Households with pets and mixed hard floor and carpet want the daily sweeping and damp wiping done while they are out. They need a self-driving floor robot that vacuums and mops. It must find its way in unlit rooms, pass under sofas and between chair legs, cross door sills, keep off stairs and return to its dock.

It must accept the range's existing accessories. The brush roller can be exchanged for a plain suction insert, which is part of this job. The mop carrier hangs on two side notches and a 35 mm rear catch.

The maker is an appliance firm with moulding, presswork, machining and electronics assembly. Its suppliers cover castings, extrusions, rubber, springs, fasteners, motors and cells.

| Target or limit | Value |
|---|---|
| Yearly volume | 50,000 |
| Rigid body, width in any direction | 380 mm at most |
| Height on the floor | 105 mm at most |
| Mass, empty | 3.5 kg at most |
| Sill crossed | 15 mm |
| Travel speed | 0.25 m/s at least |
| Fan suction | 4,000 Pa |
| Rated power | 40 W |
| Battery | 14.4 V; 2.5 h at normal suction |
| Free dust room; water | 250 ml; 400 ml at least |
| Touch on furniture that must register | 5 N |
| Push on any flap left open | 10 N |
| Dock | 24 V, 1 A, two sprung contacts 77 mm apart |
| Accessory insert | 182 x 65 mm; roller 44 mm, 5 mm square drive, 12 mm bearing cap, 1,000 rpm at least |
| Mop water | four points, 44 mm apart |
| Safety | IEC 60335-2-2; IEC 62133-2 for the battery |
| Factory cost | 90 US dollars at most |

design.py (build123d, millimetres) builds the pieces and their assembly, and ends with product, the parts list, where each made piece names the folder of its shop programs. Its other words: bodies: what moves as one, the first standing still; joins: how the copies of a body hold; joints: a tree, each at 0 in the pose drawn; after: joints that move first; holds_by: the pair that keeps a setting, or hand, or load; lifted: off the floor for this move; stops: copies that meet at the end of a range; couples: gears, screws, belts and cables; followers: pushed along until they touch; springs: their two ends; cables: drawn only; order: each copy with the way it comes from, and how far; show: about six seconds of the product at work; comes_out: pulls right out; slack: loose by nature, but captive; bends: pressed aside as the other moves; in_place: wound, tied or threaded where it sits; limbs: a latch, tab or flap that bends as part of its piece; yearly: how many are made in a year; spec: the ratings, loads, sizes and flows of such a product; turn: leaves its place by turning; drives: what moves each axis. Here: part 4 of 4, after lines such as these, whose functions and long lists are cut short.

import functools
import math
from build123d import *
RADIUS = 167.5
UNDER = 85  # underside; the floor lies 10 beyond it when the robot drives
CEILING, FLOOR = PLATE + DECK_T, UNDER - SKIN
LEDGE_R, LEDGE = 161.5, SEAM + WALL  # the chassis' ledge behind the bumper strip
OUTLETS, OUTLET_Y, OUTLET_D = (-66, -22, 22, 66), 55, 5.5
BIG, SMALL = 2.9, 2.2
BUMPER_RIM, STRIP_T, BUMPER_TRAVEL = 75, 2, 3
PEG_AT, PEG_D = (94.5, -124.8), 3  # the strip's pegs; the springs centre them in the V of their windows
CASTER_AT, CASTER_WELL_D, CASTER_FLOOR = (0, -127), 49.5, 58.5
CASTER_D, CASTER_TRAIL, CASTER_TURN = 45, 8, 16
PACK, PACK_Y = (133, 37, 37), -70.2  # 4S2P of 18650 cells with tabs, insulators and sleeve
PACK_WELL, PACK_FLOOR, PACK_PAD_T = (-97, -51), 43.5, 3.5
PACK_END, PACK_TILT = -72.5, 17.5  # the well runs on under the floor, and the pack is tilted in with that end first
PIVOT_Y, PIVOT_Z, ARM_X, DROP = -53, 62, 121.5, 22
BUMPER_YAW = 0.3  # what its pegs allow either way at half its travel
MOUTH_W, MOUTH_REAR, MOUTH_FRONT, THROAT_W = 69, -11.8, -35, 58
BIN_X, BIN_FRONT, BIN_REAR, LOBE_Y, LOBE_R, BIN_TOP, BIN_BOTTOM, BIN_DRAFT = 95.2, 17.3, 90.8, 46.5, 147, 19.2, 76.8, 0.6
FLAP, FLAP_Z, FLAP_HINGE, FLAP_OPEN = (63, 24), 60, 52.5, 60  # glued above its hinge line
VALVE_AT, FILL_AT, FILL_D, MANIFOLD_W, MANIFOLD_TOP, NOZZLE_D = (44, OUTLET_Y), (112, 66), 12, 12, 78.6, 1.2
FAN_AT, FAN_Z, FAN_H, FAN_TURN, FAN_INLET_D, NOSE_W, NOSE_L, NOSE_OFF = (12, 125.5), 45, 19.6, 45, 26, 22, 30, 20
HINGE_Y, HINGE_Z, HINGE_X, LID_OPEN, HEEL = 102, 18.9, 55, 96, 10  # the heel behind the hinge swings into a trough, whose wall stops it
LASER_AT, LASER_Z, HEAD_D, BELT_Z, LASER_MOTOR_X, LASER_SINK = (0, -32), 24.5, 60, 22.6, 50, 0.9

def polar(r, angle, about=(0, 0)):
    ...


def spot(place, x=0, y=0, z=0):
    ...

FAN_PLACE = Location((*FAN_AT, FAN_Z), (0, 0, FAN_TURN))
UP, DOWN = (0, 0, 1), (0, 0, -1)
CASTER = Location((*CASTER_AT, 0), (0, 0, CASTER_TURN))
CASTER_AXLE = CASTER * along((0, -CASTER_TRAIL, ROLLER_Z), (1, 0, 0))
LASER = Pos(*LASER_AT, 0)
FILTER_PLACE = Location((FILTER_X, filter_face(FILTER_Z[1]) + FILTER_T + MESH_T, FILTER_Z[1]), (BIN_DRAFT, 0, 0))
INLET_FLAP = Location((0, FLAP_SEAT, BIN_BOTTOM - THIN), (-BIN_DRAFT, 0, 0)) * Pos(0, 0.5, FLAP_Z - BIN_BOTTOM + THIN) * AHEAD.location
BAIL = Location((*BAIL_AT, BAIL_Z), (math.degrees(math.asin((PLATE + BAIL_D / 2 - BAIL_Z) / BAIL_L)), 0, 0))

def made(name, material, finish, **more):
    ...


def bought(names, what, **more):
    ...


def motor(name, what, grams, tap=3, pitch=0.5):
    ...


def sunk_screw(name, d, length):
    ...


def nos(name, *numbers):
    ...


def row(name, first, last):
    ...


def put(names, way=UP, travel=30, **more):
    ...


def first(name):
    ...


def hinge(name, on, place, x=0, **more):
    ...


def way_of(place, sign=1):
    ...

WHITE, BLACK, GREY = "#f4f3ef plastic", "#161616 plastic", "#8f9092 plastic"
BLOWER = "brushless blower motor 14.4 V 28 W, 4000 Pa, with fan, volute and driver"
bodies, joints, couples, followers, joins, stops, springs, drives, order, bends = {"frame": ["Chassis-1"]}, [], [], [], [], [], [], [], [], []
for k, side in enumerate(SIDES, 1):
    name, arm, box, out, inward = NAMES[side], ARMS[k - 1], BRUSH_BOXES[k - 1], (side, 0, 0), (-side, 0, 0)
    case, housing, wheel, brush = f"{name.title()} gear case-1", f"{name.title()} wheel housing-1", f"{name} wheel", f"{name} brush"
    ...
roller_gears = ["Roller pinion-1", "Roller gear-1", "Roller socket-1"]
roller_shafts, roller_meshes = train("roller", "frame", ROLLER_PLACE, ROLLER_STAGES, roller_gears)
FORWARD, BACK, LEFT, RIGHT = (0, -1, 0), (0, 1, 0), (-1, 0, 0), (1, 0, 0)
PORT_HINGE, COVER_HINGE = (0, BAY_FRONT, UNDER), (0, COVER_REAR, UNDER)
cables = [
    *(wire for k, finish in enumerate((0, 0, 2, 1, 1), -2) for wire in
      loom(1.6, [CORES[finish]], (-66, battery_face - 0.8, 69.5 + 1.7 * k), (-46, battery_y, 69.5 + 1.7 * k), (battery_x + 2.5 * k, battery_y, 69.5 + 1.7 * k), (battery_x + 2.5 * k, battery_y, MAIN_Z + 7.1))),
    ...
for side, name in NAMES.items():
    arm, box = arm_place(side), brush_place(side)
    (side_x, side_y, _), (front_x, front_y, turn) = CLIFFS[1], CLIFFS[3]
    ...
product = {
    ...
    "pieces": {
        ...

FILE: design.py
        **made("Filter gasket", "foam", "black foam"), **made("Inlet gasket", "foam", "black foam"), **made("Outlet gasket", "foam", "black foam"), **made("Fan gasket", "foam", "black foam"),
        **made("Fan duct", "ABS", BLACK), **made("Exhaust duct", "ABS", GREY), **made("Main board", "FR4", "green"), **made("Button board", "FR4", "green"),
        **bought("Shell screw", "TAPPING 2.9x9.5"), **bought("Weight screw", "TAPPING 2.9x32"), **bought("Wheel housing screw, Duct screw, Laser screw, Main board screw", "TAPPING 2.9x8"),
        **bought("Brush case screw, Gear case screw, Roller case screw, Fan screw, Turret screw", "TAPPING 2.2x9.5"), **bought("Latch screw", "TAPPING 2.2x5"),
        **bought("Brush cover screw, Trim screw, Receiver screw, Roller housing screw, Scraper screw, Button board screw, Computer screw", "TAPPING 2.2x6.5"), **bought("Switch screw", "TAPPING 2x10"),
        **sunk_screw("Cover screw", BIG, 9.5), **sunk_screw("Strip screw, Pump cap screw", SMALL, 6.5), **sunk_screw("Bail screw", SMALL, 9.5),
        **bought("Motor screw", "ISO7045 M3x5"), **bought("Laser motor screw", "ISO7045 M2x4"),  # both have a dry locking patch
        **bought("Latch washer", "ISO7089 M2.5"), **bought("Caster clip", "DIN6799 3.2"), **bought("Hinge pin", "grooved pin ISO 8745 3 x 20", material="steel", finish="zinc steel"),
        **bought("Gear pin", "ISO2338 2x14"), **bought("Roller gear pin", "ISO2338 2x12"), **bought("Caster axle", "ISO2338 3x28"), **bought("Magnet", "MAGNET 12x1"),
        **bought("Inner bush", "oil-filled sintered bronze flanged bush 5 x 8 x 8, flange 11 x 1.5", material="bronze", finish="bronze"), **bought("Outer bush", "oil-filled sintered bronze bush 4 x 7 x 3", material="bronze", finish="bronze"),
        **motor("Wheel motor", "370 brushed DC motor 14.4 V 3 W, 5000 rpm, 4 mN m, with Hall encoder", 58), **motor("Roller motor", "370 brushed DC motor 14.4 V 7 W, 7300 rpm, 9 mN m", 54),
        **motor("Brush motor", "310 brushed DC motor 14.4 V 1 W, 6000 rpm, 1.4 mN m", 28), **motor("Laser motor", "300 brushed DC motor 5 V 0.3 W, 1500 rpm, 1 mN m, with pulley", 21, 2, 0.4),
        **bought("Laser base", "360 degree triangulation laser scanner 5 V 1.5 W", material="PC", finish=BLACK, grams=94), **bought("Laser head", "360 degree triangulation laser scanner 5 V 1.5 W", material="PC", finish=BLACK, grams=75),
        **bought("Socket ring", "round wire snap ring DIN 7993 A10", material="spring steel", finish="steel", flexible=True),
        **bought("Laser belt", "square rubber drive belt 1.2 x 1.2", material="rubber", finish="black rubber"),
        **bought("Fan", BLOWER, material="PBT-GF30", finish=BLACK, grams=130), **bought("Impeller", BLOWER, material="PBT-GF30", finish=GREY, grams=40),
        **bought("Fan grommet", "rubber mounting grommet 3 x 7 x 4.4", material="rubber", finish="black rubber"), **bought("Fan eyelet", "flanged brass eyelet 2.4 x 3 x 4.7", material="brass", finish="brass"),
        **bought("Battery", "lithium-ion battery pack 4S2P 18650, 14.4 V 5000 mAh, with protection board and thermistor", material="cells", finish="#2a62c9 plastic", grams=400),
        **bought("Cliff sensor", "infrared cliff sensor module 3.3 V", material="PC", finish=BLACK, grams=4), **bought("Dock receiver", "infrared dock receiver module 3.3 V", material="PC", finish=BLACK, grams=3),
        **bought("Microswitch", "subminiature lever microswitch 30 V 1 A", material="PBT-GF30", finish=BLACK, grams=0.6),
        **bought("Microswitch lever", "subminiature lever microswitch 30 V 1 A", material="stainless spring steel 301", finish="stainless steel"),
        **bought("Key switch, Key plunger", "tactile switch 6 x 6 x 4.3, 24 V 50 mA", material="PA6", finish=BLACK),
        **bought("Computing module", "Linux computing module with Wi-Fi and audio amplifier 5 V 2.5 W", material="FR4", finish="#15181c plastic", grams=22),
        **bought("Speaker", "speaker 28 mm 8 ohm 1 W", material="steel", finish=BLACK, grams=8), **bought("Air pump", "030 diaphragm air pump 5 V 0.6 W", material="ABS", finish=WHITE, grams=16),
        **bought("Tank contacts", "two-pole contact target 2 A, pitch 5", material="PA6", finish=BLACK), **bought("Spring contacts", "two-pole spring pin connector 2 A, pitch 5", material="PA6", finish=BLACK),
        **bought("Water valve", "silicone duckbill valve for a hole of 6", material="silicone", finish="#3a7bd5 rubber"), **bought("Pump sleeve", "silicone tube 2 x 4, 5 long", material="silicone", finish="clear rubber"),
        **bought("Check valve", "silicone duckbill valve for a pipe of 4.4", material="silicone", finish="#3a7bd5 rubber"),
        **bought("H11 filter", "pleated H11 filter cassette 72 x 51 x 14", material="PP", finish=WHITE, grams=20), **bought("Mesh filter", "nylon mesh filter cassette 72 x 51 x 3", material="PA6", finish=GREY, grams=5),
        **bought("Long tuft", "nylon bristle tuft, filaments 0.2 x 64", material="PA6", finish="#7d7e80 plastic", flexible=True), **bought("Short tuft", "nylon bristle tuft, filaments 0.2 x 11", material="PA6", finish=BLACK),
    },
    "bodies": bodies | {
        "roller motor": ["Roller motor rotor-1", roller_gears[0]], "roller gear 1": [roller_gears[1]], "roller": [roller_gears[2], "Socket ring-1"],
        "caster": ["Caster body-1", "Caster stem-1", "Caster clip-1", "Caster axle-1"], "caster roller": ["Caster roller-1"],
        "bumper": ["Bumper-1", "Bumper window-1", "Bumper strip-1", *row("Strip screw", 1, 8)],
        "laser": ["Laser head-1"], "laser motor": ["Laser motor rotor-1"], "fan": ["Impeller-1"], "lid": ["Lid-1", *nos("Hinge pin", 1, 2), *nos("Magnet", 1, 2)],
        "bin": ["Bin-1", "Dust lid-1", "Tank top-1", "Tank plug-1", "H11 filter-1", "Mesh filter-1", "Air pump-1", "Tank contacts-1", "Water valve-1",
                "Lid seal-1", "Filter gasket-1", "Inlet flap-1", "Check valve-1", "Pump sleeve-1", "Pump cap-1", "Pump cap screw-1", "Bail keeper-1", *nos("Bail screw", 1, 2)],
        "bail": ["Bail-1"],
    },
    "joins": joins + [
        ["Front trim-1", "Upper shell-1", "glue"], ["Rating label-1", "Chassis-1", "glue"], ["Caution label-1", "Battery cover-1", "glue"], ["Battery pad-1", "Battery cover-1", "glue"], *([c, "Chassis-1", "snap"] for c in row("Cliff sensor", 1, 4)),
        ["Bumper window-1", "Bumper-1", "weld"], ["Caster stem-1", "Caster body-1", "press"], ["Caster axle-1", "Caster body-1", "snap"],
        ["Roller gear pin-1", "Roller case-1", "press"], ["Socket ring-1", roller_gears[2], "snap"], [roller_gears[0], "Roller motor rotor-1", "press"],
        ["Inlet gasket-1", "Roller housing-1", "glue"], ["Outlet gasket-1", "Fan duct-1", "glue"], ["Fan gasket-1", "Fan duct-1", "glue"], ["Exhaust duct-1", "Fan-1", "glue"],
        ["Tank top-1", "Bin-1", "weld"], ["Lid seal-1", "Dust lid-1", "glue"], ["Lid seal-1", "Bin-1", "press"], ["Tank plug-1", "Tank top-1", "press"], ["Water valve-1", "Bin-1", "press"],
        ["Tank contacts-1", "Pump cap-1", "glue"], ["Pump sleeve-1", "Air pump-1", "press"], ["Pump sleeve-1", "Bin-1", "press"], ["Filter gasket-1", "Bin-1", "glue"], ["Inlet flap-1", "Bin-1", "glue"], ["Check valve-1", "Bin-1", "press"], ["Duct gasket-1", "Chassis-1", "glue"],
        *([c, "Chassis-1", "press"] for c in row("Nozzle", 1, 4)),
        ["Spring contacts-1", "Chassis-1", "glue"], ["Manifold-1", "Chassis-1", "weld"], ["Speaker-1", "Upper shell-1", "glue"],
    ],
    "joints": joints + roller_shafts + [
        hinge("caster", "frame", CASTER * Pos(0, 0, CASTER_FLOOR)), hinge("caster roller", "caster", CASTER_AXLE),
        hinge("laser", "frame", LASER * Pos(0, 0, LASER_Z)), hinge("laser motor", "frame", LASER * Pos(LASER_MOTOR_X, 0, LASER_Z)), hinge("fan", "frame", FAN_PLACE),
        {"name": "bumper", "type": "turn-slide", "on": "frame", "moves": "bumper", "at": [0, PEG_AT[1], LEDGE], "axis": BACK, "about": UP,
         "range": {"slide": [0, BUMPER_TRAVEL], "turn": [-BUMPER_YAW, BUMPER_YAW]}, "after": {"bumper.slide": BUMPER_TRAVEL / 2}},
        # The lid swings freely: two pairs of magnets keep it shut, and on the upright robot it stands open past its centre
        {"name": "lid", "type": "hinge", "on": "frame", "moves": "lid", "at": [0, HINGE_Y, HINGE_Z], "axis": RIGHT, "range": [0, LID_OPEN], "holds_by": ["Magnet-1", "Magnet-3"], "lifted": True},
        {"name": "bin", "type": "slide", "on": "frame", "moves": "bin", "at": [0, OUTLET_Y, BIN_TOP], "axis": DOWN, "range": [0, 65], "after": {"lid": LID_OPEN}, "comes_out": True, "holds_by": ["Inlet gasket-1", "Bin-1"], "lifted": True},
        {"name": "bail", "type": "hinge", "on": "bin", "moves": "bail", "at": spot(BAIL), "axis": LEFT, "range": [0, 85], "after": {"lid": LID_OPEN}, "slack": True, "holds_by": "hand", "lifted": True},
    ],
    "limbs": [{"name": "inlet flap", "of": "Inlet flap-1", "box": [[-FLAP[0], FLAP_HINGE - FLAP_Z, -1], [FLAP[0], FLAP[1], 1]], "at": spot(INLET_FLAP, 0, FLAP_HINGE - FLAP_Z), "axis": LEFT, "range": [0, FLAP_OPEN]}],
    "stops": stops + [{"joint": "bumper.slide", "at": end, "between": [copy, "Chassis-1"]} for end, copy in ((0, "Bumper strip-1"), (BUMPER_TRAVEL, "Bumper-1"))]
    + [*({"joint": "lid", "at": end, "between": ["Lid-1", "Upper shell-1"]} for end in (0, LID_OPEN)), {"joint": "bin", "at": 0, "between": ["Bin-1", "Chassis-1"]}],
    "couples": couples + roller_meshes + [{"follows": "laser motor", "drive": "laser", "between": ["Laser head-1", "Laser motor rotor-1"], "belt": "Laser belt-1"}],
    "followers": followers,
    "springs": springs,
    "bends": bends,
    "drives": drives + [
        {"joint": "roller", "by": ["Roller motor-1", "Roller motor rotor-1"], "rated": 0.05, "peak": 0.2, "speed": 6600},
        {"joint": "laser", "by": ["Laser motor-1", "Laser motor rotor-1"], "rated": 0.004, "peak": 0.012, "speed": 1800},
        {"joint": "fan", "by": ["Fan-1", "Impeller-1"], "rated": 0.007, "peak": 0.014, "speed": 168000},
    ],
    "cables": cables,
    "order": order + [
        {"group": "roller drive", "steps": [first("Roller case-1"), put("Roller gear pin-1", LEFT), put(["Roller motor-1", "Roller motor rotor-1"], RIGHT), put(nos("Motor screw", 9, 10), LEFT),
                                            put(roller_gears[2], LEFT), put("Socket ring-1", RIGHT), put(roller_gears[0], LEFT), put(roller_gears[1], LEFT), put("Roller cover-1", LEFT), put(nos("Roller case screw", 1, 2), LEFT)]},
        {"group": "roller unit", "steps": [first("Roller housing-1"), put("@roller drive", LEFT, 60), put(nos("Roller case screw", 3, 4), LEFT), put("Inlet gasket-1", BACK)]},
        {"group": "caster", "steps": [first("Caster body-1"), put("Caster stem-1", UP, 45),
                                      {"group": "caster wheel", "steps": [first("Caster roller-1"), put("Caster axle-1", way_of(CASTER_AXLE))]}, put("@caster wheel")]},
        {"group": "blower", "steps": [{"put": ["Fan-1", "Impeller-1"]}, put(row("Fan grommet", 1, 3), DOWN, 10), put(row("Fan eyelet", 1, 3), DOWN, 10), put("Exhaust duct-1", (*polar(1, FAN_TURN), 0))]},
        {"group": "duct", "steps": [first("Fan duct-1"), put("Outlet gasket-1", FORWARD), put("Fan gasket-1", DOWN)]},
        {"group": "laser", "steps": [{"put": ["Laser base-1", "Laser head-1"]}, put(["Laser motor-1", "Laser motor rotor-1"], UP), put(nos("Laser motor screw", 1, 2), DOWN), {"put": ["Laser belt-1"], "in_place": "wound"}]},
        {"group": "keys", "steps": [first("Button board-1"), *(put([f"Key switch-{k}", f"Key plunger-{k}"], DOWN) for k in (1, 2))]},
        {"group": "lid", "steps": [first("Lid-1"), put(nos("Magnet", 1, 2)), put("Hinge pin-1", LEFT), put("Hinge pin-2", RIGHT)]},
        {"group": "pump", "steps": [first("Air pump-1"), put("Pump sleeve-1", DOWN, 10)]},
        {"group": "pump cap", "steps": [first("Pump cap-1"), put("Tank contacts-1", DOWN, 10)]},
        {"group": "dust lid", "steps": [first("Dust lid-1"), put("Lid seal-1")]},

        {"group": "bin", "steps": [first("Bin-1"), put("Check valve-1", DOWN), put("Tank top-1", DOWN), put("Water valve-1", UP, 10), put("@pump", UP, 50), put("@pump cap"), put("Pump cap screw-1"),
                                   put("Bail-1", DOWN), put("Bail keeper-1", DOWN), put(nos("Bail screw", 1, 2), DOWN),
                                   {"put": ["Inlet flap-1"], "path": [[0, 3, 0], [0, 0, -60]]}, {"put": ["Filter gasket-1"], "path": [[0, -3, 0], [0, 0, -60]]},
                                   put("H11 filter-1", way_of(FILTER_PLACE, -1), 60), put("Mesh filter-1", way_of(FILTER_PLACE, -1), 60), put("@dust lid", DOWN), put("Tank plug-1", DOWN)]},
        {"group": "top", "steps": [first("Upper shell-1"), put(nos("Magnet", 3, 4), DOWN), put("Front trim-1", DOWN), put("Turret cover-1", DOWN), put(row("Turret screw", 1, 3), UP, 80),
                                   put("@laser", UP, 80), put(row("Laser screw", 1, 4), UP, 70), put(nos("Button", 1, 2), UP, 70), put(nos("Key pad", 1, 2), UP, 70), put("@keys", UP, 70), put(nos("Button board screw", 1, 2), UP, 70),
                                   put(["Computing module-1", "Speaker-1"], UP, 70), put(row("Computer screw", 1, 4), UP, 70),
                                   put("@bin", DOWN, 80), put("@lid", DOWN), put("Rear trim-1", DOWN), put(row("Trim screw", 1, 4), UP, 70)]},  # the bin may as well go in last, through the open lid
        {"group": "bumper", "steps": [first("Bumper-1"), put("Bumper window-1", BACK, 180)]},
        {"group": "port", "steps": [first("Suction plate-1"), put("Scraper-1"), put("Retaining strip-1"), put(row("Scraper screw", 1, 5))]},
        {"group": "cover", "steps": [first("Battery cover-1"), put("Caution label-1"), put("Battery pad-1", DOWN)]},
        first("Chassis-1"), put(nos("Charging pad", 1, 2)), put(row("Cliff sensor", 1, 4)), put("@caster", UP, 50), put("Caster clip-1", (*polar(-1, CASTER_TURN), 0), 8),
        put(row("Nozzle", 1, 4), DOWN, 60), put(["Manifold-1", "Spring contacts-1", "Duct gasket-1"], DOWN, 60),
        # The latches are screwed to the plate beforehand, and the plate clicks in last with them pushed back
        {"put": ["@port"], "turn": {"at": PORT_HINGE, "axis": RIGHT, "angle": 15}, "path": [[0, 2.4, 0.6], [0, 0, 50]]},
        *(put(nos(piece, 1, 2), DOWN, 60) for piece in ("Latch", "Latch washer", "Latch screw", "Latch spring")),
        put("@roller unit", DOWN, 70), put(row("Roller housing screw", 1, 4), DOWN, 70),
        put(["@left module", "@right module"], DOWN, 100), put(row("Wheel housing screw", 1, 6), DOWN, 70),
        put(["@left brush drive", "@right brush drive"], DOWN, 70), put(row("Brush case screw", 1, 4), DOWN, 60),
        put("@duct", DOWN, 60), put(nos("Duct screw", 1, 2), DOWN, 70), put("@blower", DOWN, 60), put(row("Fan screw", 1, 3), DOWN, 50),
        *(put([f"Microswitch-{k}", f"Microswitch lever-{k}"], DOWN, 50) for k in (3, 4)), put(row("Switch screw", 5, 8), DOWN, 50),
        put(nos("Nose weight", 1, 2), DOWN, 50), put(row("Weight screw", 1, 4), DOWN, 50), put("Dock receiver-1", DOWN, 40), put(nos("Receiver screw", 1, 2), DOWN, 40),
        put("Main board-1", DOWN), put(row("Main board screw", 1, 4), DOWN),
        put("@top", DOWN, 80), put(row("Shell screw", 1, 5), UP, 70),
        put(nos("Bumper spring", 1, 2), FORWARD), put("@bumper", FORWARD, 180), put("Bumper strip-1"), put(nos("Strip screw", 7, 8)), put(row("Strip screw", 1, 6)),
        # The pack is plugged in while it lies beside its well
        {"put": ["Battery-1"], "turn": {"at": (PACK_END + 0.2, PACK_Y, PACK_FLOOR + PACK[2]), "axis": FORWARD, "angle": PACK_TILT}, "path": [[8, 0, 2.5], [0, 0, 50]]},
        {"put": ["@cover"], "turn": {"at": COVER_HINGE, "axis": LEFT, "angle": 15}, "path": [[0, -2.2, 0.6], [0, 0, 30]]}, put(nos("Cover screw", 1, 2)),
        put(["@left brush", "@right brush"]), put("Rating label-1"),
    ],
    "show": [
        {"move": {"left arm": DROP, "right arm": DROP}, "seconds": 0.8},
        {"move": {"left wheel": 720, "right wheel": -720, "left brush": 1080, "right brush": -1080, "roller": 2160, "laser": 1440, "fan": 3600, "caster": 164, "caster roller": 900}, "seconds": 3, "steady": True},
        {"move": {"bumper.slide": BUMPER_TRAVEL}, "seconds": 0.3},
        {"move": {"bumper.slide": 0, "left wheel": 360, "right wheel": -1080, "left brush": 1800, "right brush": -1800, "roller": 3600, "laser": 2160, "fan": 6120, "caster": 74, "caster roller": 1440}, "seconds": 1.6, "steady": True},
        {"move": {"left arm": 0, "right arm": 0}, "seconds": 0.6},
    ],
    "spec": {"size": [2 * RADIUS, 2 * RADIUS, None], "grams": 3100, "volts": 14.4, "watts": 40, "run_hours": 2.5,
             "flows": [{"of": "air", "bar": 0.04, "in": [0, MOUTH_REAR - 6, FLOOR], "out": spot(FAN_PLACE, NOSE_L + 12, -NOSE_OFF, FAN_H / 2), "open": {"inlet flap": FLAP_OPEN}, "bore": 12},
                       {"of": "water", "bar": 0.05, "in": [*VALVE_AT, BIN_BOTTOM - 6], "out": [OUTLETS[0], OUTLET_Y, UNDER - 0.4], "bore": 1}]},
}
